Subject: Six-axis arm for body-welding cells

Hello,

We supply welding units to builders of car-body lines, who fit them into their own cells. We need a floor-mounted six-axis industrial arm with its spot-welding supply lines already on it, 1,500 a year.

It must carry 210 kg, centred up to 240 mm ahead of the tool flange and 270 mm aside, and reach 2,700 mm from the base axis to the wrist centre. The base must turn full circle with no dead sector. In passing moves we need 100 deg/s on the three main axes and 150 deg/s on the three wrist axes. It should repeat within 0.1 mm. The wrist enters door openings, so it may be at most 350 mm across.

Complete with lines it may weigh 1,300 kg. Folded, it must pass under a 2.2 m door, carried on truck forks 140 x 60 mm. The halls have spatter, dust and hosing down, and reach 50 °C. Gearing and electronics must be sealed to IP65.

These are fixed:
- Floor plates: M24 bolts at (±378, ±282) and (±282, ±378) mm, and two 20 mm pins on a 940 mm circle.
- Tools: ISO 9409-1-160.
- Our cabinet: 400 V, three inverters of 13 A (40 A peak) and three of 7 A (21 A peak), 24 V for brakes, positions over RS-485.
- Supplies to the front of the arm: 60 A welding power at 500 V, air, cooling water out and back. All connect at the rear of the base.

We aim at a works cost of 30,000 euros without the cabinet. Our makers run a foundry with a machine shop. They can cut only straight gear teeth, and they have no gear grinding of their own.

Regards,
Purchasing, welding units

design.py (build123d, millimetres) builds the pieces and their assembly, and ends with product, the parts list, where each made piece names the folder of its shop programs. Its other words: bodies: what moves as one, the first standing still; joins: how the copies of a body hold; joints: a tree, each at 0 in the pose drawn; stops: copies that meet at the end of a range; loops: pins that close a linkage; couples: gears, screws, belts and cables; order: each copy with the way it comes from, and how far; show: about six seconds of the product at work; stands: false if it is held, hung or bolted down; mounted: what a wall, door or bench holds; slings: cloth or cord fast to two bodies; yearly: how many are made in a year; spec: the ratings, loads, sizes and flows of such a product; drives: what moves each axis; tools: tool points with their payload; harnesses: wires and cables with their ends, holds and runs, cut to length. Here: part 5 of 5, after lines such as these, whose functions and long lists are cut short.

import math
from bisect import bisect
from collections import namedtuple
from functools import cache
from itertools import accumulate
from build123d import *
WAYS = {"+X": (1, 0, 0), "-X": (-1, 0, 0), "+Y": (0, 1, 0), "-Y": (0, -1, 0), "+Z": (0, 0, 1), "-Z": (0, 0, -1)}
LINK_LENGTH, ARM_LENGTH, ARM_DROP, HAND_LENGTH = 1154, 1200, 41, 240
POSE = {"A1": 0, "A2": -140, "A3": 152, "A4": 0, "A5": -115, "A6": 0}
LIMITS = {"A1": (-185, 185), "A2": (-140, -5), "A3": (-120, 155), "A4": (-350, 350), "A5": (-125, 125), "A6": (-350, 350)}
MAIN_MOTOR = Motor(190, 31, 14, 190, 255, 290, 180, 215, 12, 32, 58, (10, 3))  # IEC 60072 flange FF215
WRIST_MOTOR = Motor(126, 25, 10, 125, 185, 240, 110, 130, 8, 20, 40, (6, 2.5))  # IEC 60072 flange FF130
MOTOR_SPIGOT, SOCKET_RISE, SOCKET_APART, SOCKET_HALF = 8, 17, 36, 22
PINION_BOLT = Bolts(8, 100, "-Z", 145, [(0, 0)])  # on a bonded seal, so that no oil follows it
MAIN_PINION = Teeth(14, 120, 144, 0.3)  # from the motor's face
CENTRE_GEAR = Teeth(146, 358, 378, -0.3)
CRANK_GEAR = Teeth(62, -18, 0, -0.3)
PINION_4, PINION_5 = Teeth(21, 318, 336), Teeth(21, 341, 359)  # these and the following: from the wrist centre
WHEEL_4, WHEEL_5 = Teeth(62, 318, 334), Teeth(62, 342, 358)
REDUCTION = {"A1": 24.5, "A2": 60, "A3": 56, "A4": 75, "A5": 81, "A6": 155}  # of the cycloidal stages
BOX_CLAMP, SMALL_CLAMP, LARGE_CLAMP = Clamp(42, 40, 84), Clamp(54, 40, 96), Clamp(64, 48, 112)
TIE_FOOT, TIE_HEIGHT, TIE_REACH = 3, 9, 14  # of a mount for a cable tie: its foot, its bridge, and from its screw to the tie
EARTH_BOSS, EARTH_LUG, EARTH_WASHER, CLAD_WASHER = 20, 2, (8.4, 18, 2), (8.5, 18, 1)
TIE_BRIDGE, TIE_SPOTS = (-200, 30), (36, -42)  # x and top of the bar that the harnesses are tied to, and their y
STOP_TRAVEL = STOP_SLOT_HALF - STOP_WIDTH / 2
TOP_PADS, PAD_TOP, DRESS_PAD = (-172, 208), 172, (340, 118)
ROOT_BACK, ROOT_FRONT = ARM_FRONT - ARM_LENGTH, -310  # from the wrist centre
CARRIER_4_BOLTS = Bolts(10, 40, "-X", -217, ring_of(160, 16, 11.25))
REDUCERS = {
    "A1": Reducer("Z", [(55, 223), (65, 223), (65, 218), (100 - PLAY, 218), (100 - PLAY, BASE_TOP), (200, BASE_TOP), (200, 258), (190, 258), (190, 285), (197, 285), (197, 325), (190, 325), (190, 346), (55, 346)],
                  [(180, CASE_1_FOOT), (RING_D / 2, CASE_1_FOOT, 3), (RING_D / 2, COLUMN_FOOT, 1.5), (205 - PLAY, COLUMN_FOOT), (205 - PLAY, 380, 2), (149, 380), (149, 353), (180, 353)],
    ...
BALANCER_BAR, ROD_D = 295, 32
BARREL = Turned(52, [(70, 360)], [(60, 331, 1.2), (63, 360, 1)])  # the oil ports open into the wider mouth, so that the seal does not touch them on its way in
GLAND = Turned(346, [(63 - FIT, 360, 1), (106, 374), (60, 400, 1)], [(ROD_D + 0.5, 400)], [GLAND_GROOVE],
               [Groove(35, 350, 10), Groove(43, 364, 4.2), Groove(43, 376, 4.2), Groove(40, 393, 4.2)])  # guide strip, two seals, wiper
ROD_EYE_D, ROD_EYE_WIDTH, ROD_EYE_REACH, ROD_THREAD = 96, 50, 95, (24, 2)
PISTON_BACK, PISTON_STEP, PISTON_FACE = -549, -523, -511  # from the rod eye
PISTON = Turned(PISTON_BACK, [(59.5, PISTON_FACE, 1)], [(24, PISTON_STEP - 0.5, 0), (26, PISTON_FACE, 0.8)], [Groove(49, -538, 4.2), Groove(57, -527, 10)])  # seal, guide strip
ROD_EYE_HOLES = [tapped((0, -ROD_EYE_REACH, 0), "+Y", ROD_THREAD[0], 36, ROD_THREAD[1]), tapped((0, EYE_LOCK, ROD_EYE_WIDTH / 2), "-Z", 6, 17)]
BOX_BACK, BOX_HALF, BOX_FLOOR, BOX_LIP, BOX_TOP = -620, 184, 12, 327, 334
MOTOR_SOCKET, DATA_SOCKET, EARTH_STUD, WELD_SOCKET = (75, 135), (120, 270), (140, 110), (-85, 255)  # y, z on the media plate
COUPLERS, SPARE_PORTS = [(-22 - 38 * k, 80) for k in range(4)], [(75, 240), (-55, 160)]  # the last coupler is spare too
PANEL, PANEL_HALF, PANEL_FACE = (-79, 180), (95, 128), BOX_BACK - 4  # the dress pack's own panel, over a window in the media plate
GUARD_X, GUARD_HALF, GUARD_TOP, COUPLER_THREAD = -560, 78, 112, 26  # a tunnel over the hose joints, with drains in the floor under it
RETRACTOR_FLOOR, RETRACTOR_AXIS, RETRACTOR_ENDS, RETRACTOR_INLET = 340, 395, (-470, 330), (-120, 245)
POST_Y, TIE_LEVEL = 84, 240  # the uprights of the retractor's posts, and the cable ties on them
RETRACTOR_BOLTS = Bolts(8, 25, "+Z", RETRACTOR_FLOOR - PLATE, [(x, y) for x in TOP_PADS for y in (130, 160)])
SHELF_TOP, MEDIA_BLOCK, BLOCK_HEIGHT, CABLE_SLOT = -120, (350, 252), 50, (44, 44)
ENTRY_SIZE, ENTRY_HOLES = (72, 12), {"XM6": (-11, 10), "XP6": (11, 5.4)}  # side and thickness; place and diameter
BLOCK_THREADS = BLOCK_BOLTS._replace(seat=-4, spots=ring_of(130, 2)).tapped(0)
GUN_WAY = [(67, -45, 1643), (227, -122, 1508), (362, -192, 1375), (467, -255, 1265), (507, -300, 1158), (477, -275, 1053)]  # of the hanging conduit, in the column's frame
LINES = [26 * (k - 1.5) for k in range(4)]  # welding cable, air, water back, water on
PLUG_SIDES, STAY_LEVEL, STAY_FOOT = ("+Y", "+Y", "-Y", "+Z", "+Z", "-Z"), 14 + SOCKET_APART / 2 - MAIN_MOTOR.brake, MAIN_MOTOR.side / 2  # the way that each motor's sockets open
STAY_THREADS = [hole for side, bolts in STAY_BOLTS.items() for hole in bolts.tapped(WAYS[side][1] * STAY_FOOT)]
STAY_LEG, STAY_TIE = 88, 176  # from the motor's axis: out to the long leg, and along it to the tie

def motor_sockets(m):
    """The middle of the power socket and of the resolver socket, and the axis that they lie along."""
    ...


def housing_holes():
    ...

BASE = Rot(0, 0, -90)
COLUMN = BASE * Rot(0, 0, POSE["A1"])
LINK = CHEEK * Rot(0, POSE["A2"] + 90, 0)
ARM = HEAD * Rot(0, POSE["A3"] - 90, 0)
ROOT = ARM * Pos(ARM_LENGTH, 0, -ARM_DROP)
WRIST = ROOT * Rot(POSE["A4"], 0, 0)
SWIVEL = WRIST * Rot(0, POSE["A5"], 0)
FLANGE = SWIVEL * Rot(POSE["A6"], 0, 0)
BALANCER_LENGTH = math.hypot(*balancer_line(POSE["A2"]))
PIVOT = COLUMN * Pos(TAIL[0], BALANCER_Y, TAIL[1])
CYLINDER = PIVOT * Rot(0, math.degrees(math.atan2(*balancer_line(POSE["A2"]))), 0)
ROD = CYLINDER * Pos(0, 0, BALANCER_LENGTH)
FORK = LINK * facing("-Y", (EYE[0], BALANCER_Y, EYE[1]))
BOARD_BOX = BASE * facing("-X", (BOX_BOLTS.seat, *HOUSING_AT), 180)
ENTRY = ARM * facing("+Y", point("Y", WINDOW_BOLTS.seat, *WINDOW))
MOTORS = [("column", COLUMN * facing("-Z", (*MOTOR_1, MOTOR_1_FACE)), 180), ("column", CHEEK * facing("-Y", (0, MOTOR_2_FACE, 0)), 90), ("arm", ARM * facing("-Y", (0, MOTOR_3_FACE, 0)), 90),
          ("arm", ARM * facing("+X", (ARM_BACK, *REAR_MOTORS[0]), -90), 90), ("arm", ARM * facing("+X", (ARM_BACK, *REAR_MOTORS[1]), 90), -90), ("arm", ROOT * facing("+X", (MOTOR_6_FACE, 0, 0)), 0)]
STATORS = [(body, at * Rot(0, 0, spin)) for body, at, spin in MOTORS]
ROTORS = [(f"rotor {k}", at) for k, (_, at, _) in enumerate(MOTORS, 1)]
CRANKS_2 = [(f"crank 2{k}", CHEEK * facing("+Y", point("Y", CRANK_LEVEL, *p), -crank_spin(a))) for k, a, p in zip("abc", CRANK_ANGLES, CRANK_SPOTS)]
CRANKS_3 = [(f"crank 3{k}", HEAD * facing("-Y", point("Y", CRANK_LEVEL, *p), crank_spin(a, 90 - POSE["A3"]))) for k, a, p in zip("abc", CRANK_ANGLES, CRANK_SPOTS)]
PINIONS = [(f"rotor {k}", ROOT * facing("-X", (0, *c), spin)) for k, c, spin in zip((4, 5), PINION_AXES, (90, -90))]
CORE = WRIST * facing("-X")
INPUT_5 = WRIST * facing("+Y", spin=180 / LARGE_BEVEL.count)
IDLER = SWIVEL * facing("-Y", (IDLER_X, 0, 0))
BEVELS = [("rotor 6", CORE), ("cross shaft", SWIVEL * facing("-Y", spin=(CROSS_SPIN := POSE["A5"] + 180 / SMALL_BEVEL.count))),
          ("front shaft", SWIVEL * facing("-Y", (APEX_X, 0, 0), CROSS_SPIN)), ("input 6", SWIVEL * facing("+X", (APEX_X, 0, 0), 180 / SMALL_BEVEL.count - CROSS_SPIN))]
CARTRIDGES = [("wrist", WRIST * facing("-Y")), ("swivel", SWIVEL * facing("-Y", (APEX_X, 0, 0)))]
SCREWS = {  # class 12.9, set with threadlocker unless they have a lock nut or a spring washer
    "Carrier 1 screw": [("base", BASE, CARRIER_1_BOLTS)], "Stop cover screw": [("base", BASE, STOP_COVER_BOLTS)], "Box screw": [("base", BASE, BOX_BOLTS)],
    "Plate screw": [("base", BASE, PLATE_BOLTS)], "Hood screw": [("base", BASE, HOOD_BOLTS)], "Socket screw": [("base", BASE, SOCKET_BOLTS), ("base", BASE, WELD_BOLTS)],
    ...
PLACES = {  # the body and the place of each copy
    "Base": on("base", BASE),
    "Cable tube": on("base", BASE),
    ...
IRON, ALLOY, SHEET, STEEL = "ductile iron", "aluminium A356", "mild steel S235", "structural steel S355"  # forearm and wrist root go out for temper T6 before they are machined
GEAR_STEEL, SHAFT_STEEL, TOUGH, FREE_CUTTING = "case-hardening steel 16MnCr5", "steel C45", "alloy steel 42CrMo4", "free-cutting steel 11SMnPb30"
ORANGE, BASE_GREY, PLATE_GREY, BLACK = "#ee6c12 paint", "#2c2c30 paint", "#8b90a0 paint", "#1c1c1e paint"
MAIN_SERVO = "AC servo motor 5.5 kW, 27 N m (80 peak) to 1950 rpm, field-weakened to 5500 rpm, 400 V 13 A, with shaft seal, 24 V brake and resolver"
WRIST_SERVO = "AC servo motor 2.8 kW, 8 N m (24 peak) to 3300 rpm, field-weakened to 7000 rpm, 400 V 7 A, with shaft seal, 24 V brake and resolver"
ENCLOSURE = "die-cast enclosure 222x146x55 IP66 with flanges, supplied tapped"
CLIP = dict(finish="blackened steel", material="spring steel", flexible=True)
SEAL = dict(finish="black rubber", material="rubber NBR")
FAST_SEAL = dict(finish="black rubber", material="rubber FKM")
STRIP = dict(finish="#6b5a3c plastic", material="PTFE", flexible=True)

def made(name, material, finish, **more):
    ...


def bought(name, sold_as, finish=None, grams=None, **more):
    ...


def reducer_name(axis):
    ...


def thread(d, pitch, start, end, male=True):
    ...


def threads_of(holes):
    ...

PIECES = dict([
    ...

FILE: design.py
    made("Piston rod", TOUGH, "chrome", threads=[thread(*ROD_THREAD, PISTON_BACK, PISTON_STEP - 4), thread(*ROD_THREAD, -91, -63)]),
    made("Rod eye", IRON, BLACK, threads=threads_of(ROD_EYE_HOLES)),
    made("Pivot pin", TOUGH, "steel"),
    made("Pivot cap", SHAFT_STEEL, "blackened steel"),
    made("Rod pin", TOUGH, "steel"),
    made("Eye spacer", FREE_CUTTING, "zinc steel"),
    made("Pin plate", SHEET, BLACK),
    made("Box tray", SHEET, BASE_GREY),
    made("Media plate", SHEET, PLATE_GREY),
    made("Box hood", SHEET, BASE_GREY),
    made("Box gasket", "rubber EPDM", "black rubber"),
    made("Side bracket", STEEL, BLACK),
    made("Retractor post", STEEL, BLACK),
    made("Media shelf", SHEET, BLACK),
    made("Dress plate", SHEET, BLACK),
    made("Resolver board", "FR4", "green plastic"),
    made("Gear coupling", GEAR_STEEL, "steel"),
    made("Tube liner", "acetal (POM)", "black plastic"),
    made("Hatch cover", SHEET, ORANGE),
    made("Gauge holder", STEEL, ORANGE),
    made("Supply panel", SHEET, PLATE_GREY),
    made("Splash guard", SHEET, BASE_GREY),
    made("Stop shoe", "acetal (POM)", "black plastic"),
    made("Cable stay", SHEET, BLACK),
    made("Side gasket", "rubber NBR", "black rubber"),
    bought("Main motor stator", MAIN_SERVO, BLACK, 15000),
    bought("Main motor brake", MAIN_SERVO, BLACK, 4200, threads=threads_of(STAY_THREADS)),
    bought("Main motor resolver", MAIN_SERVO, BLACK, 800),
    bought("Main motor rotor", MAIN_SERVO, "steel", 6000, threads=threads_of(PINION_BOLT.tapped(MAIN_MOTOR.reach))),
    bought("Wrist motor stator", WRIST_SERVO, BLACK, 6200),
    bought("Wrist motor brake", WRIST_SERVO, BLACK, 1700),
    bought("Wrist motor resolver", WRIST_SERVO, BLACK, 600),
    bought("Wrist motor rotor", WRIST_SERVO, "steel", 2300),
    bought("Reducer 1 carrier", reducer_name(1), BASE_GREY, 80000, threads=threads_of(REDUCERS["A1"].carrier_holes)),
    bought("Reducer 1 case", reducer_name(1), ORANGE, 45000),
    bought("Reducer 1 centre gear", reducer_name(1), "steel", 9000),
    bought("Reducer 2 carrier", reducer_name(2), "blackened steel", 38000, threads=threads_of(REDUCERS["A2"].carrier_holes)),
    bought("Reducer 2 case", reducer_name(2), ORANGE, 30000),
    bought("Reducer 2 crank", reducer_name(2), "steel", 2100),

    bought("Reducer 3 carrier", reducer_name(3), "blackened steel", 26000, threads=threads_of(REDUCERS["A3"].carrier_holes)),
    bought("Reducer 3 case", reducer_name(3), ORANGE, 15000),
    bought("Reducer 3 crank", reducer_name(3), "steel", 2100),
    bought("Reducer 4 carrier", reducer_name(4), ORANGE, 11000, threads=threads_of(REDUCERS["A4"].carrier_holes)),
    bought("Reducer 4 case", reducer_name(4), ORANGE, 7500),
    bought("Reducer 4 input", reducer_name(4), "steel", 800),
    bought("Reducer 5 carrier", reducer_name(5), ORANGE, 10000),
    bought("Reducer 5 case", reducer_name(5), ORANGE, 8000),
    bought("Reducer 5 input", reducer_name(5), "steel", 950),
    bought("Reducer 6 carrier", reducer_name(6), "steel", 4500, threads=threads_of(REDUCERS["A6"].carrier_holes)),
    bought("Reducer 6 case", reducer_name(6), ORANGE, 3000),
    bought("Reducer 6 input", reducer_name(6), "steel", 430),
    bought("Pinion bearing inner", "BEARING 6004"),
    bought("Pinion bearing outer", "BEARING 6004"),
    bought("Front bearing inner", "ball bearing 35x72x17", "steel", 100),
    bought("Front bearing outer", "ball bearing 35x72x17", "steel", 190),
    bought("Rear bearing inner", "ball bearing 35x80x21", "steel", 160),
    bought("Rear bearing outer", "ball bearing 35x80x21", "steel", 300),
    bought("Core bearing inner", "BEARING 6802"),
    bought("Core bearing outer", "BEARING 6802"),
    bought("Needle bearing inner", "needle roller bearing 15x28x13, clearance C3", "steel", 12),
    bought("Needle bearing outer", "needle roller bearing 15x28x13, clearance C3", "steel", 24),
    bought("Support bearing inner", "ball bearing 35x80x21, clearance C3", "steel", 160),
    bought("Support bearing outer", "ball bearing 35x80x21, clearance C3", "steel", 300),
    bought("Cartridge bearing inner", "BEARING 6002"),
    bought("Cartridge bearing outer", "BEARING 6002"),
    bought("Idler bearing inner", "BEARING 6201"),
    bought("Idler bearing outer", "BEARING 6201"),
    bought("Fork bearing inner", "sealed thin-section ball bearing 80x100x10, clearance C3", "steel", 60),
    bought("Fork bearing outer", "sealed thin-section ball bearing 80x100x10, clearance C3", "steel", 90),
    bought("Pivot bearing inner", "sealed double-row roller bearing 50x80x40", "steel", 300),
    bought("Pivot bearing outer", "sealed double-row roller bearing 50x80x40", "steel", 460),
    bought("Eye bearing inner", "sealed double-row roller bearing 40x68x38", "steel", 210),
    bought("Eye bearing outer", "sealed double-row roller bearing 40x68x38", "steel", 340),
    bought("Shaft key", "parallel key DIN 6885 A 6x6x25", "steel"),
    bought("Tube key", "parallel key DIN 6885-3 A 10x6x22", "steel"),
    bought("Bevel key", "parallel key DIN 6885 A 4x4x16", "steel"),
    bought("Small shim", "shim ring DIN 988 15x21x0.5", "steel"),
    bought("Large shim", "shim ring DIN 988 35x45x0.5", "steel"),
    bought("Circlip 12", "circlip DIN 471 12x1", **CLIP),
    bought("Circlip 20", "circlip DIN 471 20x1.2", **CLIP),
    bought("Circlip 32", "circlip DIN 471 32x1.5", **CLIP),
    bought("Circlip 35", "circlip DIN 471 35x1.5", **CLIP),
    bought("Circlip 50", "circlip DIN 471 50x2", **CLIP),
    bought("Bore circlip 42", "circlip DIN 472 42x1.75", **CLIP),
    bought("Bore circlip 80", "circlip DIN 472 80x2.5", **CLIP),
    bought("Wave spring", "wave spring washer 40x49x0.4, 3 high when free", grams=2, **CLIP),
    bought("Shaft spring", "wave spring washer 20.5x26x0.3, 3.5 high when free", "blackened steel", 1, material="spring steel"),
    bought("Tube seal", "lip seal DIN 3760 AS 110x130x12, with dust lip", **SEAL),
    bought("V-ring", "V-ring seal V-110A", **SEAL),
    bought("Pinion seal", "lip seal DIN 3760 35x52x7", **FAST_SEAL),
    bought("Shaft seal", "lip seal DIN 3760 20x32x7", **FAST_SEAL),
    bought("Fork seal", "lip seal DIN 3760 80x95x5", **SEAL),
    bought("Tube ring", "ORING 105x3"),
    bought("Reducer 1 ring", "ORING 406x2.5"),
    bought("Reducer 2 ring", "ORING 346x2.5"),
    bought("Reducer 3 ring", "ORING 292x2.5"),
    bought("Reducer 5 ring", "ORING 186x2.5"),
    bought("Reducer 6 ring", "ORING 156x2.5"),
    bought("Carrier 2 ring", "ORING 176x2.5"),
    bought("Carrier 4 ring", "ORING 76x2.5"),
    bought("Carrier 5 ring", "ORING 124x2.5"),
    bought("Carrier 6 ring", "ORING 56x2.5"),
    bought("Cap ring", "ORING 166x2.5"),
    bought("Stem ring", "ORING 21x3"),
    bought("Coupling ring", "ORING 27x2.5"),
    bought("Bonded seal", "bonded sealing washer 8.7x14x1", "zinc steel", 1),
    bought("Main motor ring", "ORING 176x2.5"),
    bought("Wrist motor ring", "ORING 106x2.5"),
    bought("Gland ring", "ORING 58x3"),
    bought("Gland back-up ring", "scarf-cut back-up ring 58.2x63x1.4, PTFE-bronze", **STRIP),
    bought("Rod ring", "rod step seal ISO 7425-2 32x43x4.2, PTFE-bronze on NBR, 400 bar", **SEAL),
    bought("Piston ring", "piston step seal ISO 7425-1 49x60x4.2, PTFE-bronze on NBR, 400 bar", **SEAL),
    bought("Rod wiper", "wiper seal 32x40x4.2", **SEAL),
    bought("Rod guide strip", "guide band 9.7x1.5, PTFE-bronze", **STRIP),
    bought("Piston guide strip", "guide band 9.7x1.5, PTFE-bronze", **STRIP),
    bought("Oil plug", "screw plug DIN 906 M16x1.5", "blackened steel", threads=[thread(16, 1.5, 0, -10)]),
    bought("Small oil plug", "screw plug DIN 906 M10x1", "blackened steel", threads=[thread(10, 1, 0, -8)]),
    bought("Gauge cartridge", "mastering gauge cartridge M8 with feeler and cap", "zinc steel", 30, threads=[thread(8, 1.25, 0, -10)]),
    bought("Long gauge cartridge", "mastering gauge cartridge M8 with long feeler and cap", "zinc steel", 35, threads=[thread(8, 1.25, 0, -10)]),
    bought("Buffer", "polyurethane stop buffer 50x33 with M10 stud", "#eeeae0 plastic", 95, threads=[thread(10, 1.5, 0, -16)]),
    bought("Lug buffer", "polyurethane stop buffer 50x60 with M10 stud", "#d8701c plastic", 160, threads=[thread(10, 1.5, 0, -16)]),
    bought("Stop pad", "polyurethane stop pad 36x10", "#d8701c plastic", 12),
    bought("Accumulator", "diaphragm accumulator 0.98 l 350 bar, charged with nitrogen", BLACK, 4800, threads=[thread(18, 1.5, 0, -12)]),
    bought("Pressure gauge", "pressure gauge 63 mm 400 bar, back entry", "#e8e8e8 paint", 200, threads=[thread(14, 1.5, 0, -12)]),
    bought("Filling valve", "filling coupling M14x1.5 630 bar with cap", "yellow plastic", 75, threads=[thread(14, 1.5, 0, -12)]),
    bought("Rupture plug", "rupture disc plug M12x1.5 350 bar", "zinc steel", 30, threads=[thread(12, 1.5, 0, -12)]),
    bought("Bellows", "rod bellows 60/32 of coated fabric, vented, 60 to 380 long", "black rubber", 90, material="fabric"),
    bought("Gland band", "worm drive hose clip DIN 3017 50-70", "zinc steel", 22),
    bought("Rod band", "worm drive hose clip DIN 3017 32-50", "zinc steel", 18),
    bought("Breather", "breather filter M6 with cap", "yellow plastic", 12, threads=[thread(6, 1, 0, -8)]),
    bought("Lock screw", "ISO4026 M6x12"),
    bought("Coupling screw", "ISO4026 M6x8"),
    bought("Box clamp", "hinged polyamide strain relief clamp, 42 bore", "black plastic", 110),
    bought("Small clamp", "hinged polyamide conduit clamp, size 40", "black plastic", 140),
    bought("Link clamp", "hinged polyamide conduit clamp, size 40", "black plastic", 140),
    bought("Large clamp", "hinged polyamide conduit clamp, size 48", "black plastic", 190),
    bought("Tie mount", "polyamide screw mount for cable ties to 8 wide", "black plastic", 4),
    bought("Protector", "two-piece wear ring for conduit, size 48", "#2a2a2e plastic", 70),
    bought("Retractor", "spring retractor for a welding dress pack, 350 travel", "#38363f plastic", 9500, threads=threads_of(RETRACTOR_BOLTS.tapped(RETRACTOR_FLOOR))),
    bought("Media block", "coupling block for water, air and welding power", "aluminium", 1400, threads=threads_of(BLOCK_THREADS)),
    bought("Cable entry", "split cable entry plate IP65 with gasket, and clamping inserts for 10 and 5.4", "black plastic", 70),
    bought("Motor socket", "heavy-duty bulkhead connector 24 B, 36 poles 40 A 690 V", "aluminium", 520),
    bought("Weld socket", "welding power receptacle, 2 poles and earth, 150 A 690 V", "black plastic", 600),
    bought("Data socket", "M23 panel socket, 6 poles", "nickel", 60, threads=[thread(20, 1.5, 0, -16)]),
    bought("Coupler", "bulkhead quick coupling for 3/8 inch hose", "brass", 160, threads=[thread(20, 1.5, 0, -COUPLER_THREAD)]),
    bought("Blanking plug", "blanking plug M20x1.5", "nickel", 25, threads=[thread(20, 1.5, 0, -12)]),
    bought("Panel nut", "lock nut M20x1.5", "brass", threads=[thread(20, 1.5, 0, 6, male=False)]),
    bought("Earth stud", "ISO4762 M8x30"),
    bought("Earth nut", "ISO4032 M8"),
    bought("Earth washer", "conical spring washer DIN 6796 8.4x18x2", "zinc steel", 3),
    bought("Clad washer", "copper-clad aluminium washer 8.5x18x1", "copper", 1),
    bought("Clamp nut", "ISO7040 M8"),
    bought("Plate nut", "ISO7040 M6"),
    bought("Hood spacer", "spacer sleeve 4.3x7x3", "zinc steel"),
    bought("Board housing", ENCLOSURE, "aluminium", 560, threads=threads_of(housing_holes())),
    bought("Housing lid", f"lid with gasket for the {ENCLOSURE}", "aluminium", 270),
    bought("Cable gland", "EMC cable gland M16x1.5 IP68, 4.5 to 7", "nickel", 22, threads=[thread(16, 1.5, 0, -6)]),
    bought("Lug dowel", "ISO2338 20x40"),
    bought("Case 3 dowel", "hardened and ground diamond locating pin 10x30, shank p6, lands g6", "steel"),
    bought("Wrist dowel", "hardened and ground diamond locating pin 8x24, shank p6, lands g6", "steel"),
    bought("Carrier dowel", "hardened and ground diamond locating pin 12x30, shank p6, lands g6", "steel"),
    bought("Holder dowel", "ISO2338 5x20"),
    bought("Holder diamond pin", "hardened and ground diamond locating pin 5x20, shank p6, lands g6", "steel"),
    *[bought(name, "ISO4762 M{}x{}".format(*sets[0][2][:2])) for name, sets in SCREWS.items()]])


# ================================================================ order of assembly
def each(name, *numbers):
    return [f"{name}-{k}" for k in numbers or range(1, len(PLACES[name]) + 1)]


def rings(name, *numbers):
    return each(f"{name} inner", *numbers) + each(f"{name} outer", *numbers)


def spot(frame, *p):
    return [round(v, 4) for v in (frame * Pos(*p)).position]


def heading(frame, way, length=1):
    return [round(v * length, 6) for v in ((frame * Pos(*WAYS.get(way, way))).position - frame.position).normalized()]


def put(what, frame=None, way="+Z", travel=80):
    """One step: copies, a group (@name), or all copies of a piece."""
    names = what if isinstance(what, list) else [what] if what[0] == "@" else each(what)
    return {"put": names, **({"from": heading(frame, way), "travel": travel} if frame else {})}


def fit(name, *numbers, way="+Z", travel=60):
    """Steps that bring copies in along an axis of their own; those that come from one side share a step."""
    sides = {}
    for copy in each(name, *numbers):
        sides.setdefault(tuple(heading(PLACES[name][int(copy.rpartition("-")[2]) - 1][1], way)), []).append(copy)
    return [{"put": names, "from": list(side), "travel": SCREWS[name][0][2].length + 20 if name in SCREWS else travel} for side, names in sides.items()]


def led_in(copies, frame, *moves):
    """A step with several straight moves, each a way and a length, from the copies' place outward."""
    return {"put": copies, "path": [heading(frame, *move) for move in moves]}


def wound(name):
    return {"put": each(name), "in_place": "wound"}


def group(name, *steps):
    return {"group": name, "steps": list(steps)}


def motor_group(k):
    kind, n, shaft = "Main motor" if k < 4 else "Wrist motor", (k - 1) % 3 + 1, MOTORS[k - 1][1]
    if k < 4:
        drive = [put(each("Input pinion", n), shaft), *fit("Bonded seal", n), *fit("Pinion screw", n), *[put(rings("Support bearing"), shaft, travel=100)] * (k == 1)]
    elif k < 6:
        drive = [put(each("Gear coupling", n + 2), shaft), *fit("Coupling screw", n + 2), put(each("Shaft spring", n), shaft), put(f"@drive shaft {n}", shaft)]
    else:
        drive = [put("Coupling", shaft), *fit("Coupling screw", n + 2)]
    return [group(f"motor {k}", put([f"{kind} {part}-{n}" for part in ("stator", "brake", "resolver", "rotor")]), *fit(f"{kind} ring", n), *drive),
            put(f"@motor {k}", shaft, "-Z", 940 if k in (4, 5) else 320), *fit(f"{kind} screw", *range(4 * n - 3, 4 * n + 1))]


def reducer_group(k, inner, frame, way, *more):
    """A reducer with its O-rings, brought in from way."""
    back = {"+": "-", "-": "+"}[way[0]] + way[1]
    ring = [put(f"Reducer {k} ring", frame, back)] if REDUCERS[f"A{k}"].ring else []
    ring += [put(f"Carrier {k} ring", frame, back if k in (4, 5) else way)] if f"Carrier {k} ring" in PLACES else []
    return [group(f"reducer {k}", put([copy for part in ("carrier", "case", inner) for copy in each(f"Reducer {k} {part}")]), *ring, *more), put(f"@reducer {k}", frame, way, 200)]


def cartridge_group(k):
    axis = CARTRIDGES[k - 1][1]
    return [group(f"cartridge {k}", put(each("Bearing cartridge", k)), *[put(rings("Fork bearing"), axis)] * (k == 1),
                  put(rings("Cartridge bearing", 2 * k - 1), axis, "-Z"), *fit("Cartridge sleeve", k), put(rings("Cartridge bearing", 2 * k), axis),
                  *fit("Small shim", k + 1, way="-Z"), put(each("Bevel shaft", k + 1), axis, "-Z", 100), *fit("Bevel key", k + 1, way="+X")), put(f"@cartridge {k}", axis, travel=120)]


def pinion_group(k):
    axis = PINIONS[k - 1][1]
    return [group(f"pinion {k + 3}", put(f"Pinion shaft {k + 3}"), put(each("Bore circlip 42", k), axis, travel=120), put(rings("Pinion bearing", 2 * k - 1), axis, travel=120),
                  put(each("Pinion sleeve", k), axis, travel=120), put(rings("Pinion bearing", 2 * k), axis), *fit("Circlip 20", k)), put(f"@pinion {k + 3}", axis, "-Z", 190)]


WRIST_ORDER = [
    put("Wrist body"), *fit("Wrist dowel", 3, way="-Z"),
    # A stepped mandrel presses the needle bearing flush with the bare tube's nose, where it traps the ball bearing. Sleeve and inner shaft then back the inner rings while the bevel is pressed through them.
    group("first bevel", put(each("Bevel shaft", 1)), *fit("Small shim", 1, travel=100), *fit("Bevel key", 1, way="+X")),
    group("core", put("Tube shaft"), put(rings("Core bearing"), CORE, "-Z"), put(rings("Needle bearing"), CORE, "-Z"),
          put(rings("Front bearing"), CORE, "-Z"), *fit("Large shim", 1, way="-Z"), *fit("Tube key", 1, way="+X"), put(each("Bevel gear", 1), CORE, "-Z"),
          put(rings("Rear bearing"), CORE, travel=170), put("Circlip 35", CORE, travel=150),
          put("Inner sleeve", CORE, travel=340), put("Inner shaft", CORE, travel=300), put("@first bevel", CORE, "-Z", 120)),
    put("@core", CORE, travel=240),
    # Wheel 4 is pressed on while its reducer is loose: an anvil goes through the bore of the carrier and backs the input shaft.
    *reducer_group(4, "input", WRIST, "-X", put("Gear wheel 4", CORE), put("Circlip 50", CORE)),
    *[led_in([copy], WRIST, ("+X", 45), ((0, *p), 120)) for copy, p in zip(each("Carrier 4 screw"), CARRIER_4_BOLTS.spots)],
    *fit("Tube key", 2, way="+X"), put("Gear wheel 5", CORE), put("Circlip 32", CORE), *fit("Shaft key", 3, way="+X"),
    group("root", put("Wrist root"), *pinion_group(1), *pinion_group(2), put("Shaft seal", ROOT, "-X"), *fit("Shaft key", 1, 2, way="+X", travel=20), *fit("Gear coupling", 1, 2), *fit("Coupling screw", 1, 2),
          *fit("Wrist dowel", 1, 2, way="-Z"), *fit("Holder dowel", way="-Z"), *fit("Holder diamond pin", way="-Z")),
    put("@root", ROOT, "-X", 120), *fit("Case 4 screw"), *motor_group(6), *fit("Oil plug", 6, 7), *fit("Small oil plug", 1, 2, 3, 4), *fit("Stop pad")]
SWIVEL_ORDER = [
    group("fork", put("Swivel housing"), *fit("Fork seal"), *fit("Idler pin"), *fit("Small oil plug", 5, 6, 7, 8, travel=15)), put("@fork", SWIVEL, "+X", 260),
    *cartridge_group(1), *cartridge_group(2), *fit("Cartridge screw"),
    *fit("Transfer gear"), group("idler", put("Idler gear"), put(rings("Idler bearing"), IDLER)), put("@idler", IDLER), *fit("Circlip 12", 1, 2, 4),
    put("Wrist cover", SWIVEL, "-Y"), *fit("Cover screw"),
    *reducer_group(5, "input", SWIVEL, "+Y", put(each("Large shim", 2), SWIVEL, "-Y"), led_in(each("Tube key", 3), INPUT_5, ("+X", 4.5), ("-Z", 60)), put(each("Bevel gear", 2), SWIVEL, "-Y"),
                   *fit("Carrier dowel", 1, 2, way="-Z")),
    *fit("Carrier 5 screw"), *fit("Cap ring"), *fit("Reducer cap"), *fit("Case 5 screw"), *fit("Oil plug", 8, 9),
    group("last bevel", put(each("Bevel shaft", 4)), *fit("Small shim", 4, travel=100), *fit("Bevel key", 4, way="+X")),
    *reducer_group(6, "input", SWIVEL, "+X", put("@last bevel", SWIVEL, "-X", 100), *fit("Circlip 12", 3)), *fit("Case 6 screw"),
    group("flange", put("Tool flange"), *fit("Carrier dowel", 3, 4, way="-Z")), put("@flange", FLANGE, "+X"), *fit("Flange screw"),
    put("Gauge holder", ROOT, "+Y"), *fit("Holder screw"), *fit("Gauge cartridge", 2, 3)]
BALANCER_ORDER = [
    put("Cylinder barrel"), put("Manifold", CYLINDER), put("Rear eye", CYLINDER, "-Z"), put(rings("Pivot bearing"), CYLINDER, "-Y"), *fit("Bore circlip 80"),
    group("piston", put("Piston rod"), put("Stem ring", ROD, "-Z"), put("Piston", ROD, "-Z"), *fit("Lock screw", 1), put("Piston ring", ROD, "-Z"), wound("Piston guide strip")), put("@piston", ROD, travel=260),
    group("gland", put("Gland"), put("Gland back-up ring", ROD, "-Z"), put("Gland ring", ROD, "-Z"), put(each("Rod ring", 1), ROD, "-Z"), put(each("Rod ring", 2), ROD), put("Rod wiper", ROD), wound("Rod guide strip")),
    put("@gland", ROD, travel=300), *fit("Gland screw"), group("bellows", put("Bellows"), put("Gland band", ROD, "-Z"), put("Rod band", ROD)), put("@bellows", ROD, travel=260), *fit("Breather"),
    put("Rod eye", ROD), *fit("Lock screw", 2), put(rings("Eye bearing"), FORK), *fit("Eye spacer", 1, way="-Z"), *fit("Eye spacer", 2),
    *fit("Wave spring", 1, way="-Z"), *fit("Wave spring", 2), *[{"put": each("Accumulator", k), "path": [heading(CYLINDER, "-Z", 14), heading(CYLINDER, "-Y", 150)]} for k in (1, 2)],
    *fit("Pressure gauge"), *fit("Filling valve"), *fit("Rupture plug")]
ORDER = [
    put("Base"), group("cable tube", put("Cable tube"), put("Tube ring", BASE, travel=250), put("Tube liner", BASE, travel=300)), put("@cable tube", BASE),
    group("stop", put("Trailing stop"), *fit("Stop shoe"), *fit("Shoe screw")), put("@stop", BASE), put("Stop cover", BASE), *fit("Stop cover screw"),
    group("turret", put("Column"), put("Tube seal", COLUMN, "-Z", 110), *reducer_group(1, "centre gear", COLUMN, "-Z"), *fit("Case 1 screw"),
          group("lug", put("Stop lug"), *fit("Lug dowel"), *fit("Lug buffer")), put("@lug", COLUMN, "-Z"), *fit("Lug screw"), put("Pivot pin", COLUMN, "-Y")),
    put("@turret", BASE, travel=280), *fit("Carrier 1 screw"), led_in(each("V-ring"), COLUMN, ("+Z", 30), ((-1, 1, 0), 40), ("+Z", 400)), *motor_group(1),
    group("link", put("Link arm"), *reducer_group(2, "crank", LINK, "+Y"), *fit("Case 2 screw"), *fit("Buffer", 1, 2), *fit("Oil plug", 3, 4),
          put("Link clamp", LINK, "-Z", 300), *fit("Link clamp screw"), led_in(each("Clamp nut", 9, 10), LINK, ("+Y", 18), ("-Z", 300))),
    put("@link", LINK, "-Y", 300), *fit("Carrier 2 screw"), *fit("Oil plug", 1, 2), *motor_group(2), *fit("Gauge cartridge", 1),
    group("wrist", *WRIST_ORDER),
    *[group(f"drive shaft {k}", put(each("Drive tube", k)), *fit("Shaft end", 2 * k - 1, 2 * k, way="-Z"), *fit("Coupling ring", 2 * k - 1, 2 * k, way="-Z")) for k in (1, 2)],
    group("arm", put("Forearm"), put("Pinion seal", ARM, "-Y", 100), *fit("Case 3 dowel", way="-Z"), *reducer_group(3, "crank", ARM, "-Y"), *fit("Case 3 screw"), *fit("Buffer", 3, 4), *fit("Oil plug", 5), *fit("Small oil plug", 9),
          put("@wrist", ARM, "+X", 280), *fit("Wrist screw"), *motor_group(4), *motor_group(5), *motor_group(3), *SWIVEL_ORDER),
    put("@arm", ARM, "+Y", 120), *fit("Carrier 3 screw"), *fit("Long gauge cartridge", travel=100),
    group("balancer", *BALANCER_ORDER), {**put("@balancer", COLUMN, "-Y", 150), "turn": {"at": spot(PIVOT, 0, 0, 0), "axis": heading(COLUMN, "+Y"), "angle": 11}},
    put("Pivot cap", COLUMN, "-Y"), *fit("Pivot screw"), put("Rod pin", LINK, "-Y", 180), *fit("Pin plate"), *fit("Pin plate screw"),
    group("tray", put("Box tray"), *fit("Box clamp screw")), put("@tray", BASE, "-X"), *fit("Box screw"), *fit("Clad washer", travel=20), *fit("Earth washer", *range(1, 8), travel=20), *fit("Earth screw"),
    group("side", put("Side bracket"), *fit("Side clamp screw"), *fit("Small clamp", 3), *fit("Large clamp", 3), *fit("Clamp nut", 5, 6, 7, 8)), put("@side", COLUMN, "-Y", 300), led_in(each("Bracket screw"), COLUMN, ("-Y", 22), ("-X", 500)),
    put(each("Retractor post") + each("Dress plate"), ARM), *fit("Post screw"),
    *fit("Cable stay", travel=30), *fit("Stay screw"), *fit("Tie mount", travel=20), *fit("Mount screw"),
    *fit("Box clamp", 1, travel=40), *fit("Small clamp", 1, 2, 4, travel=40), *fit("Large clamp", 1, 2, 4, 5, 6, travel=40), *fit("Clamp screw", *range(1, 15)),
    *[led_in(names, COLUMN, ("-X", 30), ("+Z", 130), ("+Y", 500)) for names in (each("Box clamp", 2), each("Clamp screw", 15, 16))],
    led_in(each("Clamp nut", 1, 2, 3, 4), BASE, ("+Z", 110), ("-X", 260)),
    group("board", put("Board housing"), *fit("Cable gland"), *fit("Resolver board"), *fit("Board screw")), put("@board", BOARD_BOX), *fit("Housing screw"),
    group("media plate", put("Media plate"), *fit("Motor socket"), *fit("Socket screw", 1, 2, 3, 4), *fit("Data socket"), *fit("Blanking plug", 1), *fit("Panel nut", 1, 2), *fit("Earth washer", 8), *fit("Earth stud"),
          *fit("Earth nut", 1), *fit("Earth nut", 2)),
    put("@media plate", BASE, "-X"), *fit("Plate screw"), led_in(each("Plate nut"), BASE, ("+X", 80), ("+Z", 320)),
    put("Side gasket", ARM, "+Y", 20), put("Media shelf", ARM, "+Y"), *fit("Shelf screw"), *fit("Cable entry", travel=30), *fit("Entry screw"), *fit("Media block"), *fit("Block screw"),
    *fit("Hatch cover"), *fit("Hatch screw"), led_in(each("Housing lid"), BOARD_BOX, ("+Z", 100), ("+Y", 170)), *fit("Lid screw"),
    group("panel", put("Supply panel"), *fit("Weld socket"), *fit("Socket screw", 5, 6, 7, 8), *fit("Coupler"), *fit("Blanking plug", 2), *fit("Panel nut", 3, 4, 5, 6, 7)), put("@panel", BASE, "-X"), *fit("Panel screw"),
    led_in(each("Splash guard"), BASE, ("+Z", 90), ("-Y", 220)), led_in(each("Guard screw"), BASE, ("+Z", 185), ("-Y", 220)),
    put("Retractor", ARM), *fit("Retractor screw"), *fit("Protector", travel=30), put("Box gasket", BASE, travel=20), put("Hood spacer", BASE, travel=20), put("Box hood", BASE, "-X", 260), *fit("Hood screw")]

# ================================================================ joints and gear trains
AXES = {"A1": ("base", "column", COLUMN, "+Z"), "A2": ("column", "link", LINK, "+Y"), "A3": ("link", "arm", ARM, "+Y"),
        "A4": ("arm", "wrist", WRIST, "+X"), "A5": ("wrist", "swivel", SWIVEL, "+Y"), "A6": ("swivel", "flange", FLANGE * Pos(HAND_LENGTH, 0, 0), "+X")}
# Rated and peak torque and speed. With the rated loads, axis 2 holds up to 5700 N m beside its counterbalancer, axis 3 4900, axes 4 and 5 1150, and axis 6 560.
# Rated torque is for any length of time, and top speed for the moments of a move: at top speed the drives of axes 2, 3 and 5 still give 6900, 7100 and 2070 N m at their peak.
RATINGS = {"A1": (5800, 12000, 123), "A2": (6100, 16000, 115), "A3": (5700, 12000, 112), "A4": (1400, 3000, 179), "A5": (1400, 3000, 172), "A6": (800, 1900, 219)}
SHAFTS = [("column", *PLACES["Reducer 1 centre gear"][0]), *[("column", *shaft) for shaft in ROTORS[:2] + CRANKS_2], *[("link", *shaft) for shaft in CRANKS_3],
          ("arm", *ROTORS[2]), ("arm", *ROTORS[3]), ("arm", "input 4", CORE), ("arm", "sleeve 5", ROTORS[4][1]), ("sleeve 5", *ROTORS[4]),
          ("wrist", "tube", CORE), ("wrist", "input 5", INPUT_5), ("wrist", "sleeve 6", CORE), ("sleeve 6", *BEVELS[0]), *[("swivel", *shaft) for shaft in BEVELS[1:]], ("swivel", "idler", IDLER)]
SPUR_RATIO, CRANK_RATIO = WHEEL_4.count / PINION_4.count, CRANK_GEAR.count / MAIN_PINION.count


def hinge(name, on, moves, frame, way="+Z", **more):
    return dict(name=name, type="hinge", on=on, moves=moves, at=spot(frame, 0, 0, 0), axis=heading(frame, way)) | more


def couple(follows, drive, ratio, *between):
    return dict(follows=follows, drive=drive, ratio=ratio, between=between) | ({"unit": True} if between[0].startswith("Reducer") else {})


JOINTS = [
    # the controller ends each range; buffers stand behind it on axes 1, 2, 3 and 5
    *[hinge(name, *axis, range=[limit - POSE[name] for limit in LIMITS[name]]) for name, axis in AXES.items()],
    *[hinge(body, parent, body, place) for parent, body, place in SHAFTS],
    hinge("balancer pivot", "column", "cylinder", PIVOT, "+Y"),
    hinge("balancer stroke", "cylinder", "rod", CYLINDER, type="slide", range=[BARREL.start - PISTON.start - BALANCER_LENGTH, GLAND.start - PISTON.outside[0][1] - BALANCER_LENGTH]),
    # from 161 degrees on, a buffer on the lug pushes this stop along, until it meets the end of its slot at 186
    hinge("trailing stop", "base", "trailing stop", BASE * Pos(-320, 0, 290), "+Y", type="slide", range=[-STOP_TRAVEL, STOP_TRAVEL])]
COUPLES = [
    couple("centre gear", "A1", -REDUCTION["A1"], "Reducer 1 centre gear-1", "Reducer 1 case-1"),
    couple("rotor 1", "centre gear", CENTRE_GEAR.count / MAIN_PINION.count, "Input pinion-1", "Reducer 1 centre gear-1"),
    *[couple(body, "A2", REDUCTION["A2"], f"Reducer 2 crank-{k}", "Reducer 2 case-1") for k, (body, _) in enumerate(CRANKS_2, 1)],
    couple("rotor 2", "crank 2a", CRANK_RATIO, "Input pinion-2", "Reducer 2 crank-1"),
    *[couple(body, "A3", -REDUCTION["A3"], f"Reducer 3 crank-{k}", "Reducer 3 case-1") for k, (body, _) in enumerate(CRANKS_3, 1)],
    couple("rotor 3", "crank 3a", -CRANK_RATIO - 1 / REDUCTION["A3"], "Input pinion-3", "Reducer 3 crank-1"),
    couple("input 4", "A4", REDUCTION["A4"], "Reducer 4 input-1", "Reducer 4 carrier-1"),
    couple("rotor 4", "input 4", SPUR_RATIO, "Pinion shaft 4-1", "Gear wheel 4-1"),
    couple("input 5", "A5", REDUCTION["A5"], "Reducer 5 input-1", "Reducer 5 case-1"),
    couple("tube", "input 5", -1, "Bevel gear-1", "Bevel gear-2"),
    couple("sleeve 5", "A4", -SPUR_RATIO, "Pinion shaft 5-1", "Gear wheel 5-1"),
    couple("rotor 5", "tube", SPUR_RATIO, "Pinion shaft 5-1", "Gear wheel 5-1"),
    couple("input 6", "A6", -REDUCTION["A6"], "Reducer 6 input-1", "Reducer 6 carrier-1"),
    couple("front shaft", "input 6", -1, "Bevel shaft-3", "Bevel shaft-4"),
    couple("idler", "front shaft", -1, "Idler gear-1", "Transfer gear-2"),
    couple("cross shaft", "idler", -1, "Transfer gear-1", "Idler gear-1"),
    couple("sleeve 6", "A5", 1, "Bevel shaft-1", "Bevel shaft-2"),
    couple("rotor 6", "cross shaft", -1, "Bevel shaft-1", "Bevel shaft-2")]
PRESSED = {  # of a bearing, the ring that turns under its load
    "Column-1": ["Pivot pin-1", "Tube seal-1"], "Forearm-1": ["Pinion seal-1", *each("Case 3 dowel")], "Wrist root-1": each("Shaft seal") + each("Wrist dowel", 1, 2) + each("Holder dowel") + each("Holder diamond pin"),
    "Wrist body-1": ["Front bearing outer-1", "Wrist dowel-3"], "Reducer 5 carrier-1": each("Carrier dowel", 1, 2), "Tool flange-1": each("Carrier dowel", 3, 4),
    "Swivel housing-1": ["Idler pin-1", "Fork seal-1"], "Tube shaft-1": ["Bevel gear-1", "Gear wheel 5-1", "Needle bearing outer-1"], "Reducer 4 input-1": ["Gear wheel 4-1"],
    "Reducer 5 input-1": ["Bevel gear-2"], "Bearing cartridge-1": ["Fork bearing inner-1"], "Bevel shaft-1": ["Inner shaft-1", "Needle bearing inner-1", "Core bearing inner-1"],
    "Bevel shaft-2": ["Transfer gear-1", *each("Cartridge bearing inner", 1, 2)], "Bevel shaft-3": ["Transfer gear-2", *each("Cartridge bearing inner", 3, 4)], "Bevel shaft-4": ["Reducer 6 input-1"],
    "Idler gear-1": ["Idler bearing outer-1"], "Rod eye-1": ["Eye bearing outer-1"], "Stop lug-1": ["Lug dowel-1"], "Cable tube-1": ["Tube liner-1", "V-ring-1"], "Input pinion-1": ["Support bearing inner-1"],
    "Pinion shaft 4-1": each("Pinion bearing inner", 1, 2), "Pinion shaft 5-1": each("Pinion bearing inner", 3, 4)}

# ================================================================ wiring
# The controller stands in a cabinet of its own, and its stop button cuts the drives and drops the brakes. Its cables end at the media plate:
#   motor socket: six inverters, 400 V, 13 A (40 A peak) for motors 1 to 3 and 7 A (21 A peak) for motors 4 to 6; six brake outputs, 24 V, 1.3 A; one set of lines to each motor
#   data socket: 24 V, 0.5 A and RS-485 for the resolver board, which makes 12 V and 3.3 V; one resolver cable to each motor's resolver and temperature sensor
#   weld socket and couplers: 500 V, 60 A, air and cooling water for a welding gun
# The upright stretch in axis 1, 630 long, takes its 185 degrees each way: 294 a metre. So all power runs in single cores, loose in a sleeve. They bear 323 degrees a metre
# (4 mm2, screened), 427 (1.5 mm2, screened), 424 (welding) and 471 (earth); the brake pairs bear 401 and the resolver cables 371.
MOTOR_CORES = [("U", "black"), ("V", "brown"), ("PE", "green-yellow"), ("BRAKE+", "red"), ("BRAKE-", "blue"), ("W", "grey")]
PAIR_COLOURS = ["white", "green", "grey", "blue", "brown", "yellow", "pink", "red"]  # DIN 47100: pins 1 and 5, 2 and 6 and so on are twisted pairs
DATA_NETS = ["+24V", "A", "GND", "B"]
MEDIA = {"weld": "white", "air": "blue", "water back": "red", "water on": "green"}
SMALL_CONDUIT, LARGE_CONDUIT = "conduit 40", "conduit 48"


def resolver_nets(axis):
    return ["EXC+", f"SIN{axis}+", f"COS{axis}+", f"KTY{axis}", "EXC-", f"SIN{axis}-", f"COS{axis}-", "GND"]


def end(copy, by, frame, at, out, **more):
    return {"on": copy, "by": by, "at": spot(frame, *at), "out": heading(frame, out), **more}


def hold(frame, at, way, **more):
    return {"at": spot(frame, *at), "along": heading(frame, way), **more}


def clamped(name, number):
    return hold(PLACES[name][number - 1][1], (0, 0, (LARGE_CLAMP if name == "Large clamp" else SMALL_CLAMP).height), "+X", by=f"{name}-{number}")


def run(start, length, stop, frame=None, *points, cover=None):
    return {"via": [start, length, *[spot(frame, *p) for p in points], stop], **({"cover": cover} if cover else {})}


def motor_ends(k, side):
    """The two M23 plugs of motor k; side: the end of its sockets that is open."""
    sockets, _ = motor_sockets(MAIN_MOTOR if k < 4 else WRIST_MOTOR)
    copy = f"{'Main' if k < 4 else 'Wrist'} motor brake-{(k - 1) % 3 + 1}"
    return {f"{name}{k}": end(copy, f"M23 {pins}", STATORS[k - 1][1], Vector(at) + Vector(WAYS[side]) * SOCKET_HALF, side, keyed="labels and lengths")
            for name, pins, at in zip(("XM", "XP"), (6, 12), sockets)}


def earth_end(number, frame, out):
    place = PLACES["Earth screw"][number - 1][1]
    return {"on": f"Earth screw-{number}", "by": "ring M8", "at": spot(place, 0, 0, -EARTH_LUG - EARTH_WASHER[2]), "out": heading(frame, out), "row": heading(place, "+Z")}


def gland_hold(number):
    return hold(PLACES["Cable gland"][number - 1][1], (0, 0, 14), "+Z", by=f"Cable gland-{number}")


def tied(name, number, at, way):
    return hold(PLACES[name][number - 1][1], at, way, tie=f"{name}-{number}")


def on_mount(number, across):
    return tied("Tie mount", number, (TIE_REACH, 0, TIE_HEIGHT + across / 2), "+X")


def motor_cores(k, first):
    """The six cores of motor k, from the pin first onward."""
    return [[net if net == "PE" else f"{net}{k}", str(first + pin), str(pin + 1), colour, 0 if net == "PE" else 1.3 if "BRAKE" in net else 13 if k < 4 else 7] for pin, (net, colour) in enumerate(MOTOR_CORES)]


def motor_lines(k):
    """Three screened phases, an earth core and a brake pair, each a cable of its own."""
    size, (u, v, earth, *brake, w) = 4 if k < 4 else 1.5, motor_cores(k, 6 * k - 5)
    kinds = [*[(f"1x{size} screened", [phase]) for phase in (u, v, w)], (f"1x{size}", [earth]), ("2x0.5", brake)]
    return [{"kind": f"{kind} robot cable", "from": "X30", "to": f"XM{k}" if k < 6 else "splice", "cores": cores} for kind, cores in kinds]


def line_end(medium, copy, frame, at, out):
    return end(copy, "mould" if medium == "weld" else "fitting", frame, at, out)


def line(medium, start, stop):
    kind = {"kind": "white 3x25 robot cable", "d": 21, "amps": 60} if medium == "weld" else {"kind": f"{MEDIA[medium]} PU hose", "d": 16}
    return kind | {"from": start, "to": stop}


ARM_HARNESS = {
    "name": "Arm", "after": "Media shelf-1",
    "ends": {"X30": end("Media plate-1", "heavy-duty 36", BASE, (BOX_BACK + 22, *MOTOR_SOCKET), "+X", drawn="Motor socket-1", amps=40, fitted_in_place=True),
             "to link": earth_end(2, BASE, (0, 1, 1)), "to column": earth_end(3, BASE, (0, 1, 1)), "column in": earth_end(4, COLUMN, (-1, 0, 3)),
             "link in": earth_end(5, LINK, "+Z"), "link out": earth_end(6, LINK, "+Z"), "arm in": earth_end(7, ARM, "+Z"),
             "splice": {"by": "splice", "body": "arm", **hold(ARM, (246, 120, 165), (-1, 4, -7))},  # motor 6 goes on in a round cable, which the entry can seal
             **{f"J{k}": {"board": "Resolver board-1", "ref": f"J{k}", "keyed": "labels", "fitted_in_place": True} for k in range(1, 7)},
             **{name: plug for k, side in enumerate(PLUG_SIDES, 1) for name, plug in motor_ends(k, side).items()}},
    "holds": {**{name: clamped("Small clamp", k) for k, name in enumerate(("flank", "belly", "side", "forearm"), 1)}, "box": clamped("Box clamp", 1), "head": clamped("Box clamp", 2), "link": clamped("Link clamp", 1),
              **{f"gland {k}": gland_hold(k) for k in range(1, 7)}, "board": hold(BASE, (-505, 40, 128), (-1, 0, 0)),
              "bridge": hold(BASE, (TIE_BRIDGE[0], TIE_SPOTS[0], TIE_BRIDGE[1] + BOX_CLAMP.bore / 2), "+X", tie="Base-1"),
              **{f"motor {k}": tied("Cable stay", k, (STAY_LEG + 11, 0, STAY_TIE), "+Z") for k in (1, 2, 3)},
              "column": on_mount(1, 18), "hub": on_mount(2, 12), "motor 4": on_mount(3, 22), "motor 5": on_mount(4, 17), "motor 6": on_mount(5, 14),
              **{name: hold(ARM, (x, POST_Y + 16, TIE_LEVEL), "-X", tie=copy) for name, x, copy in zip(("rear post", "front post"), TOP_PADS, each("Retractor post"))},
              **{f"entry {plug}": hold(ENTRY, (0, y, ENTRY_SIZE[1] / 2), "-Z", by="Cable entry-1", after="Cable entry-1") for plug, (y, _) in ENTRY_HOLES.items()},
              "fork": hold(ARM, (272, 12, 186), (-1, 6, 2))},
    "runs": [run("X30", 204, "box", cover="ties"), *[run(f"J{k}", 46, f"gland {k}") for k in range(1, 7)],
             *[run(f"gland {k}", length, "board") for k, length in enumerate((150, 145, 130, 130, 145, 150), 1)], run("board", 125, "box"),
             run("to link", 270, "box", BASE, (-410, 160, 108), (-470, 140, 85), (-478, 85, 62)), run("to column", 235, "box"), run("column in", 108, "flank"),
             run("link in", 64, "hub"), run("link out", 64, "hub"), run("hub", 215, "link"), run("arm in", 64, "motor 5"),
             run("box", 224, "bridge", cover="sleeve"), run("bridge", 850, "head", COLUMN, (-60, 28, 90), (4, 23, 220), (8, 22, 470), cover="sleeve"),
             run("head", 520, "flank", COLUMN, (0, 150, 865), (-130, 240, 780), cover="sleeve"),
             run("flank", 480, "motor 1", COLUMN, (-268, 285, 530), (-255, 335, 510), (-240, 345, 590), (-255, 300, 690), cover="sleeve"),
             run("flank", 395, "column", COLUMN, (-255, 280, 510), (-190, 280, 455), (-90, 265, 480), cover="sleeve"), run("column", 325, "motor 2", cover="sleeve"),
             run("flank", 517, "belly", COLUMN, (-305, 245, 480), (-410, 110, 428), cover=SMALL_CONDUIT),
             run("belly", 690, "side", COLUMN, (-395, -245, 420), (-220, -355, 445), cover=SMALL_CONDUIT),
             run("side", 870, "link", COLUMN, (300, -340, 455), (450, -328, 520), (430, -320, 640), cover=SMALL_CONDUIT),
             {"via": ["link", 1784, *[spot(LINK, *p) for p in ((12, -290, 600), (0, -262, 984), (30, -350, 1144))], *[spot(ARM, *p) for p in ((230, -400, 90), (370, -230, 155))], "forearm"], "cover": SMALL_CONDUIT},
             run("forearm", 86, "fork"), run("fork", 340, "motor 3", ARM, (262, 150, 180), cover="sleeve"), run("fork", 126, "splice", cover="sleeve"), run("splice", 110, "motor 6"),
             *[r for plug in ENTRY_HOLES for r in (run("motor 6", 260, f"entry {plug}", ARM, (290, 200, -25)), run(f"entry {plug}", 210, plug))],
             run("fork", 140, "front post", cover="sleeve"), run("front post", 380, "rear post", cover="sleeve"), run("rear post", 160, "motor 4", cover="sleeve"), run("motor 4", 170, "motor 5", cover="sleeve"),
             *[r for k in range(1, 6) for r in (run(f"motor {k}", 98 if k < 4 else 90, f"XM{k}", cover="shrink"), run(f"motor {k}", 100 if k < 4 else 120, f"XP{k}"))]],
    "wires": [["PE", f"{a}.1", f"{b}.1", "16 mm2 green-yellow flex"] for a, b in (("to column", "column in"), ("to link", "link in"), ("link out", "arm in"))],
    "cables": [*[cable for k in range(1, 7) for cable in motor_lines(k)], {"kind": "6x1.5 screened robot cable", "from": "splice", "to": "XM6", "cores": motor_cores(6, 1)},
               *[{"kind": "8x0.14 screened robot cable", "from": f"J{k}", "to": f"XP{k}",
                  "cores": [[net, str(pin), str(pin), colour, 0.06] for pin, (net, colour) in enumerate(zip(resolver_nets(k), PAIR_COLOURS), 1)]} for k in range(1, 7)]]}
DATA_HARNESS = {
    "name": "Data", "after": "@media plate",
    "ends": {"X31": end("Media plate-1", "M23 6", BASE, (BOX_BACK + 16, *DATA_SOCKET), "+X", drawn="Data socket-1"), "J7": {"board": "Resolver board-1", "ref": "J7", "fitted_in_place": True}},
    "holds": {"gland": gland_hold(7)},
    "runs": [run("X31", 325, "gland", BASE, (-500, 135, 200), (-440, 135, 112)), run("gland", 46, "J7")],
    "cables": [{"kind": "4x0.34 screened cable", "from": "X31", "to": "J7", "cores": [[net, str(pin), str(pin), colour, 0.5] for pin, (net, colour) in enumerate(zip(DATA_NETS, ("brown", "green", "white", "yellow")), 1)]}]}
EARTH_HARNESS = {
    "name": "Earth", "after": "@media plate",
    "ends": {"stud": end("Earth stud-1", "ring M8", BASE, (BOX_BACK + 4, *EARTH_STUD), "+Z", row=heading(BASE, "+X")), "base in": earth_end(1, BASE, (0, 1, 1))},
    "runs": [run("stud", 290, "base in")], "wires": [["PE", "stud.1", "base in.1", "16 mm2 green-yellow flex"]]}

SUPPLY_HARNESS = {
    "name": "Supply", "after": "@panel",
    "ends": {"weld in": line_end("weld", "Weld socket-1", BASE, (PANEL_FACE + 60, *WELD_SOCKET), "+X"),
             **{f"{medium} in": line_end(medium, f"Coupler-{k}", BASE, (PANEL_FACE + COUPLER_THREAD, *p), "+X") for k, (medium, p) in enumerate(zip(list(MEDIA)[1:], COUPLERS), 1)},
             **{f"{medium} out": line_end(medium, "Media block-1", PLACES["Media block"][0][1], (x, -17, BLOCK_HEIGHT + 30), "+Z") for medium, x in zip(MEDIA, LINES)}},
    "holds": {**{name: clamped("Large clamp", k) for k, name in enumerate(("box", "tail", "side", "low", "high", "forearm"), 1)},
              "bridge": hold(BASE, (TIE_BRIDGE[0], TIE_SPOTS[1], TIE_BRIDGE[1] + LARGE_CLAMP.bore / 2), "+X", tie="Base-1"),
              "top": hold(COLUMN, (-368, 220, 702), (-3, 0, -4)), "fan": hold(ARM, (358, 175, 152), (-1, 4, -4))},
    "runs": [*[run(f"{medium} in", 305 if medium == "weld" else 196, "box") for medium in MEDIA],
             run("box", 224, "bridge", cover=LARGE_CONDUIT),
             run("bridge", 1520, "top", COLUMN, (-70, -26, 90), (-2, -22, 220), (-4, -22, 470), (0, -10, 720), (-60, 60, 890), (-230, 190, 890), cover="sleeve"),
             run("top", 128, "tail", cover=LARGE_CONDUIT),
             run("tail", 1090, "side", COLUMN, (-560, 160, 510), (-580, -60, 480), (-470, -320, 470), (-250, -420, 460), cover=LARGE_CONDUIT),
             run("side", 1000, "low", COLUMN, (280, -420, 465), (440, -410, 530), (410, -425, 660), cover=LARGE_CONDUIT),
             run("low", 405, "high", cover=LARGE_CONDUIT),
             {"via": ["high", 1304, spot(LINK, -70, -490, 1054), spot(ARM, 150, -540, 200), spot(ARM, 460, -330, 220), "forearm"], "cover": LARGE_CONDUIT},
             run("forearm", 200, "fan"), *[run("fan", 215, f"{medium} out") for medium in MEDIA]],
    "wires": [[net, f"weld in.{pin}", f"weld out.{pin}", f"25 mm2 {colour} flex 600 V", amps] for pin, (net, colour, amps) in enumerate((("L1", "black", 60), ("L2", "white", 60), ("PE", "green-yellow", 0)), 1)],
    "cables": [line(medium, f"{medium} in", f"{medium} out") for medium in list(MEDIA)[1:]]}
LOOPS = [{"name": f"Loop for {medium}", "after": "Retractor-1",
          "ends": {"block": line_end(medium, "Media block-1", PLACES["Media block"][0][1], (v, 17, BLOCK_HEIGHT + 30), "+Z"),
                   "inlet": line_end(medium, "Retractor-1", ARM, (RETRACTOR_INLET[0] + 20, RETRACTOR_INLET[1] + v, RETRACTOR_AXIS), "+X")},
          "runs": [run("block", 880, "inlet", ARM, (355 + v, 245 + v / 2, 100), (330 + v / 2, 180 + v, 280), (170, 228 + v, 410))], "cables": [line(medium, "block", "inlet")]} for medium, v in zip(MEDIA, LINES)]
GUN_HARNESS = {
    "name": "Gun", "after": "Retractor-1",
    "ends": {"mouth": end("Retractor-1", "mould", ARM, (RETRACTOR_ENDS[1] + 5, 0, RETRACTOR_AXIS), "+X"),
             **{medium: {"by": "open", "body": "arm", "at": spot(COLUMN, 727, -40 - v / 2, 453 + v), "out": heading(COLUMN, (0, 3, 1))} for medium, v in zip(MEDIA, LINES)}},
    "holds": {"cuff": hold(COLUMN, GUN_WAY[-1], (-2, 2.5, -3)), "strap": hold(ARM, (ARM_LENGTH + ROOT_FRONT - 12, 0, -ARM_DROP - 143), "+Y", by="tape", on="Wrist root-1"),
              "fan": hold(COLUMN, (377, 150, 1013), (5, 3, -4)),
              **{copy: hold(place, (0, 0, 0), "+Z", by=copy, after=copy) for copy, (_, place) in zip(each("Protector"), PLACES["Protector"])}},
    "runs": [run("mouth", 450, "Protector-1", COLUMN, GUN_WAY[0], cover=LARGE_CONDUIT),
             *[run(a, length, b, cover=LARGE_CONDUIT) for a, length, b in zip(each("Protector"), (203, 166, 127, 118), each("Protector")[1:] + ["cuff"])],
             run("cuff", 355, "strap", cover="ties"), run("strap", 195, "fan"),
             *[run("fan", round(790 - 1.2 * v), medium, COLUMN, (567, 205 - v, 803), (687, 115 - v / 2, 543 + v / 2)) for medium, v in zip(MEDIA, LINES)]],
    "cables": [line(medium, "mouth", medium) for medium in MEDIA]}
HARNESSES = [ARM_HARNESS, DATA_HARNESS, EARTH_HARNESS, SUPPLY_HARNESS, *LOOPS, GUN_HARNESS]


def go(seconds, *angles):
    return {"move": {name: angle - POSE[name] for name, angle in zip(POSE, angles)}, "seconds": seconds}


BODIES = {"base": []}
for name, places in PLACES.items():
    for number, (body, _) in enumerate(places, 1):
        BODIES.setdefault(body, []).append(f"{name}-{number}")

product = {
    "name": "Six-axis industrial robot arm, 210 kg, 2700 mm",
    "yearly": 1500,
    "pieces": PIECES,
    "bodies": BODIES,
    "joins": [*[[copy, host, "press"] for host, pressed in PRESSED.items() for copy in pressed],
              ["Rod band-1", "Bellows-1", "clamp"], ["Bellows-1", "Piston rod-1", "clamp"], *[[pad, "Wrist body-1", "glue"] for pad in each("Stop pad")],
              *[[end, f"Drive tube-{k // 2 + 1}", "weld"] for k, end in enumerate(each("Shaft end"))],
              ["Manifold-1", "Cylinder barrel-1", "weld"], ["Rear eye-1", "Cylinder barrel-1", "weld"]],  # MAG fillets all round
    "joints": JOINTS,
    "loops": [{"between": ["rod", "link"], "at": spot(FORK, 0, 0, 0), "axis": heading(LINK, "+Y")}],
    "couples": COUPLES,
    "stops": [{"joint": "trailing stop", "at": side * STOP_TRAVEL, "between": ["Trailing stop-1", "Base-1"]} for side in (-1, 1)],
    "slings": [["Bellows-1", "cylinder", "rod"]],
    "drives": [{"joint": name, "by": [f"{'Main' if k < 3 else 'Wrist'} motor {part}-{k % 3 + 1}" for part in ("stator", "rotor")], "rated": rated, "peak": peak, "speed": speed, "brake": True,
                **({"with": f"A{k}"} if k > 3 else {})} for k, (name, (rated, peak, speed)) in enumerate(RATINGS.items())],
    "tools": [{"on": "Tool flange-1", "at": spot(FLANGE, HAND_LENGTH, 0, 0), "payload_kg": 210}],  # the load's rated centre lies 240 ahead and 270 aside
    "harnesses": HARNESSES,
    "order": ORDER,
    "show": [go(1.4, 0, -90, 90, 0, 0, 0), go(1.2, 55, -55, 70, 0, 70, 90), go(1.5, -45, -70, 60, 90, 60, -90), go(1.2, -70, -45, 85, -45, -45, 0), go(1.7, *POSE.values())],
    "stands": False,
    "mounted": ["Base-1"],
    "spec": {"grams": 1150000, "mates": [["Tool flange-1", "PCD 160"]],
             "loads": [{"on": "Tool flange-1", "newtons": 2060, "way": [0, 0, -1]}, {"in": "Cylinder barrel-1", "bar": BALANCER_BAR}]},
}
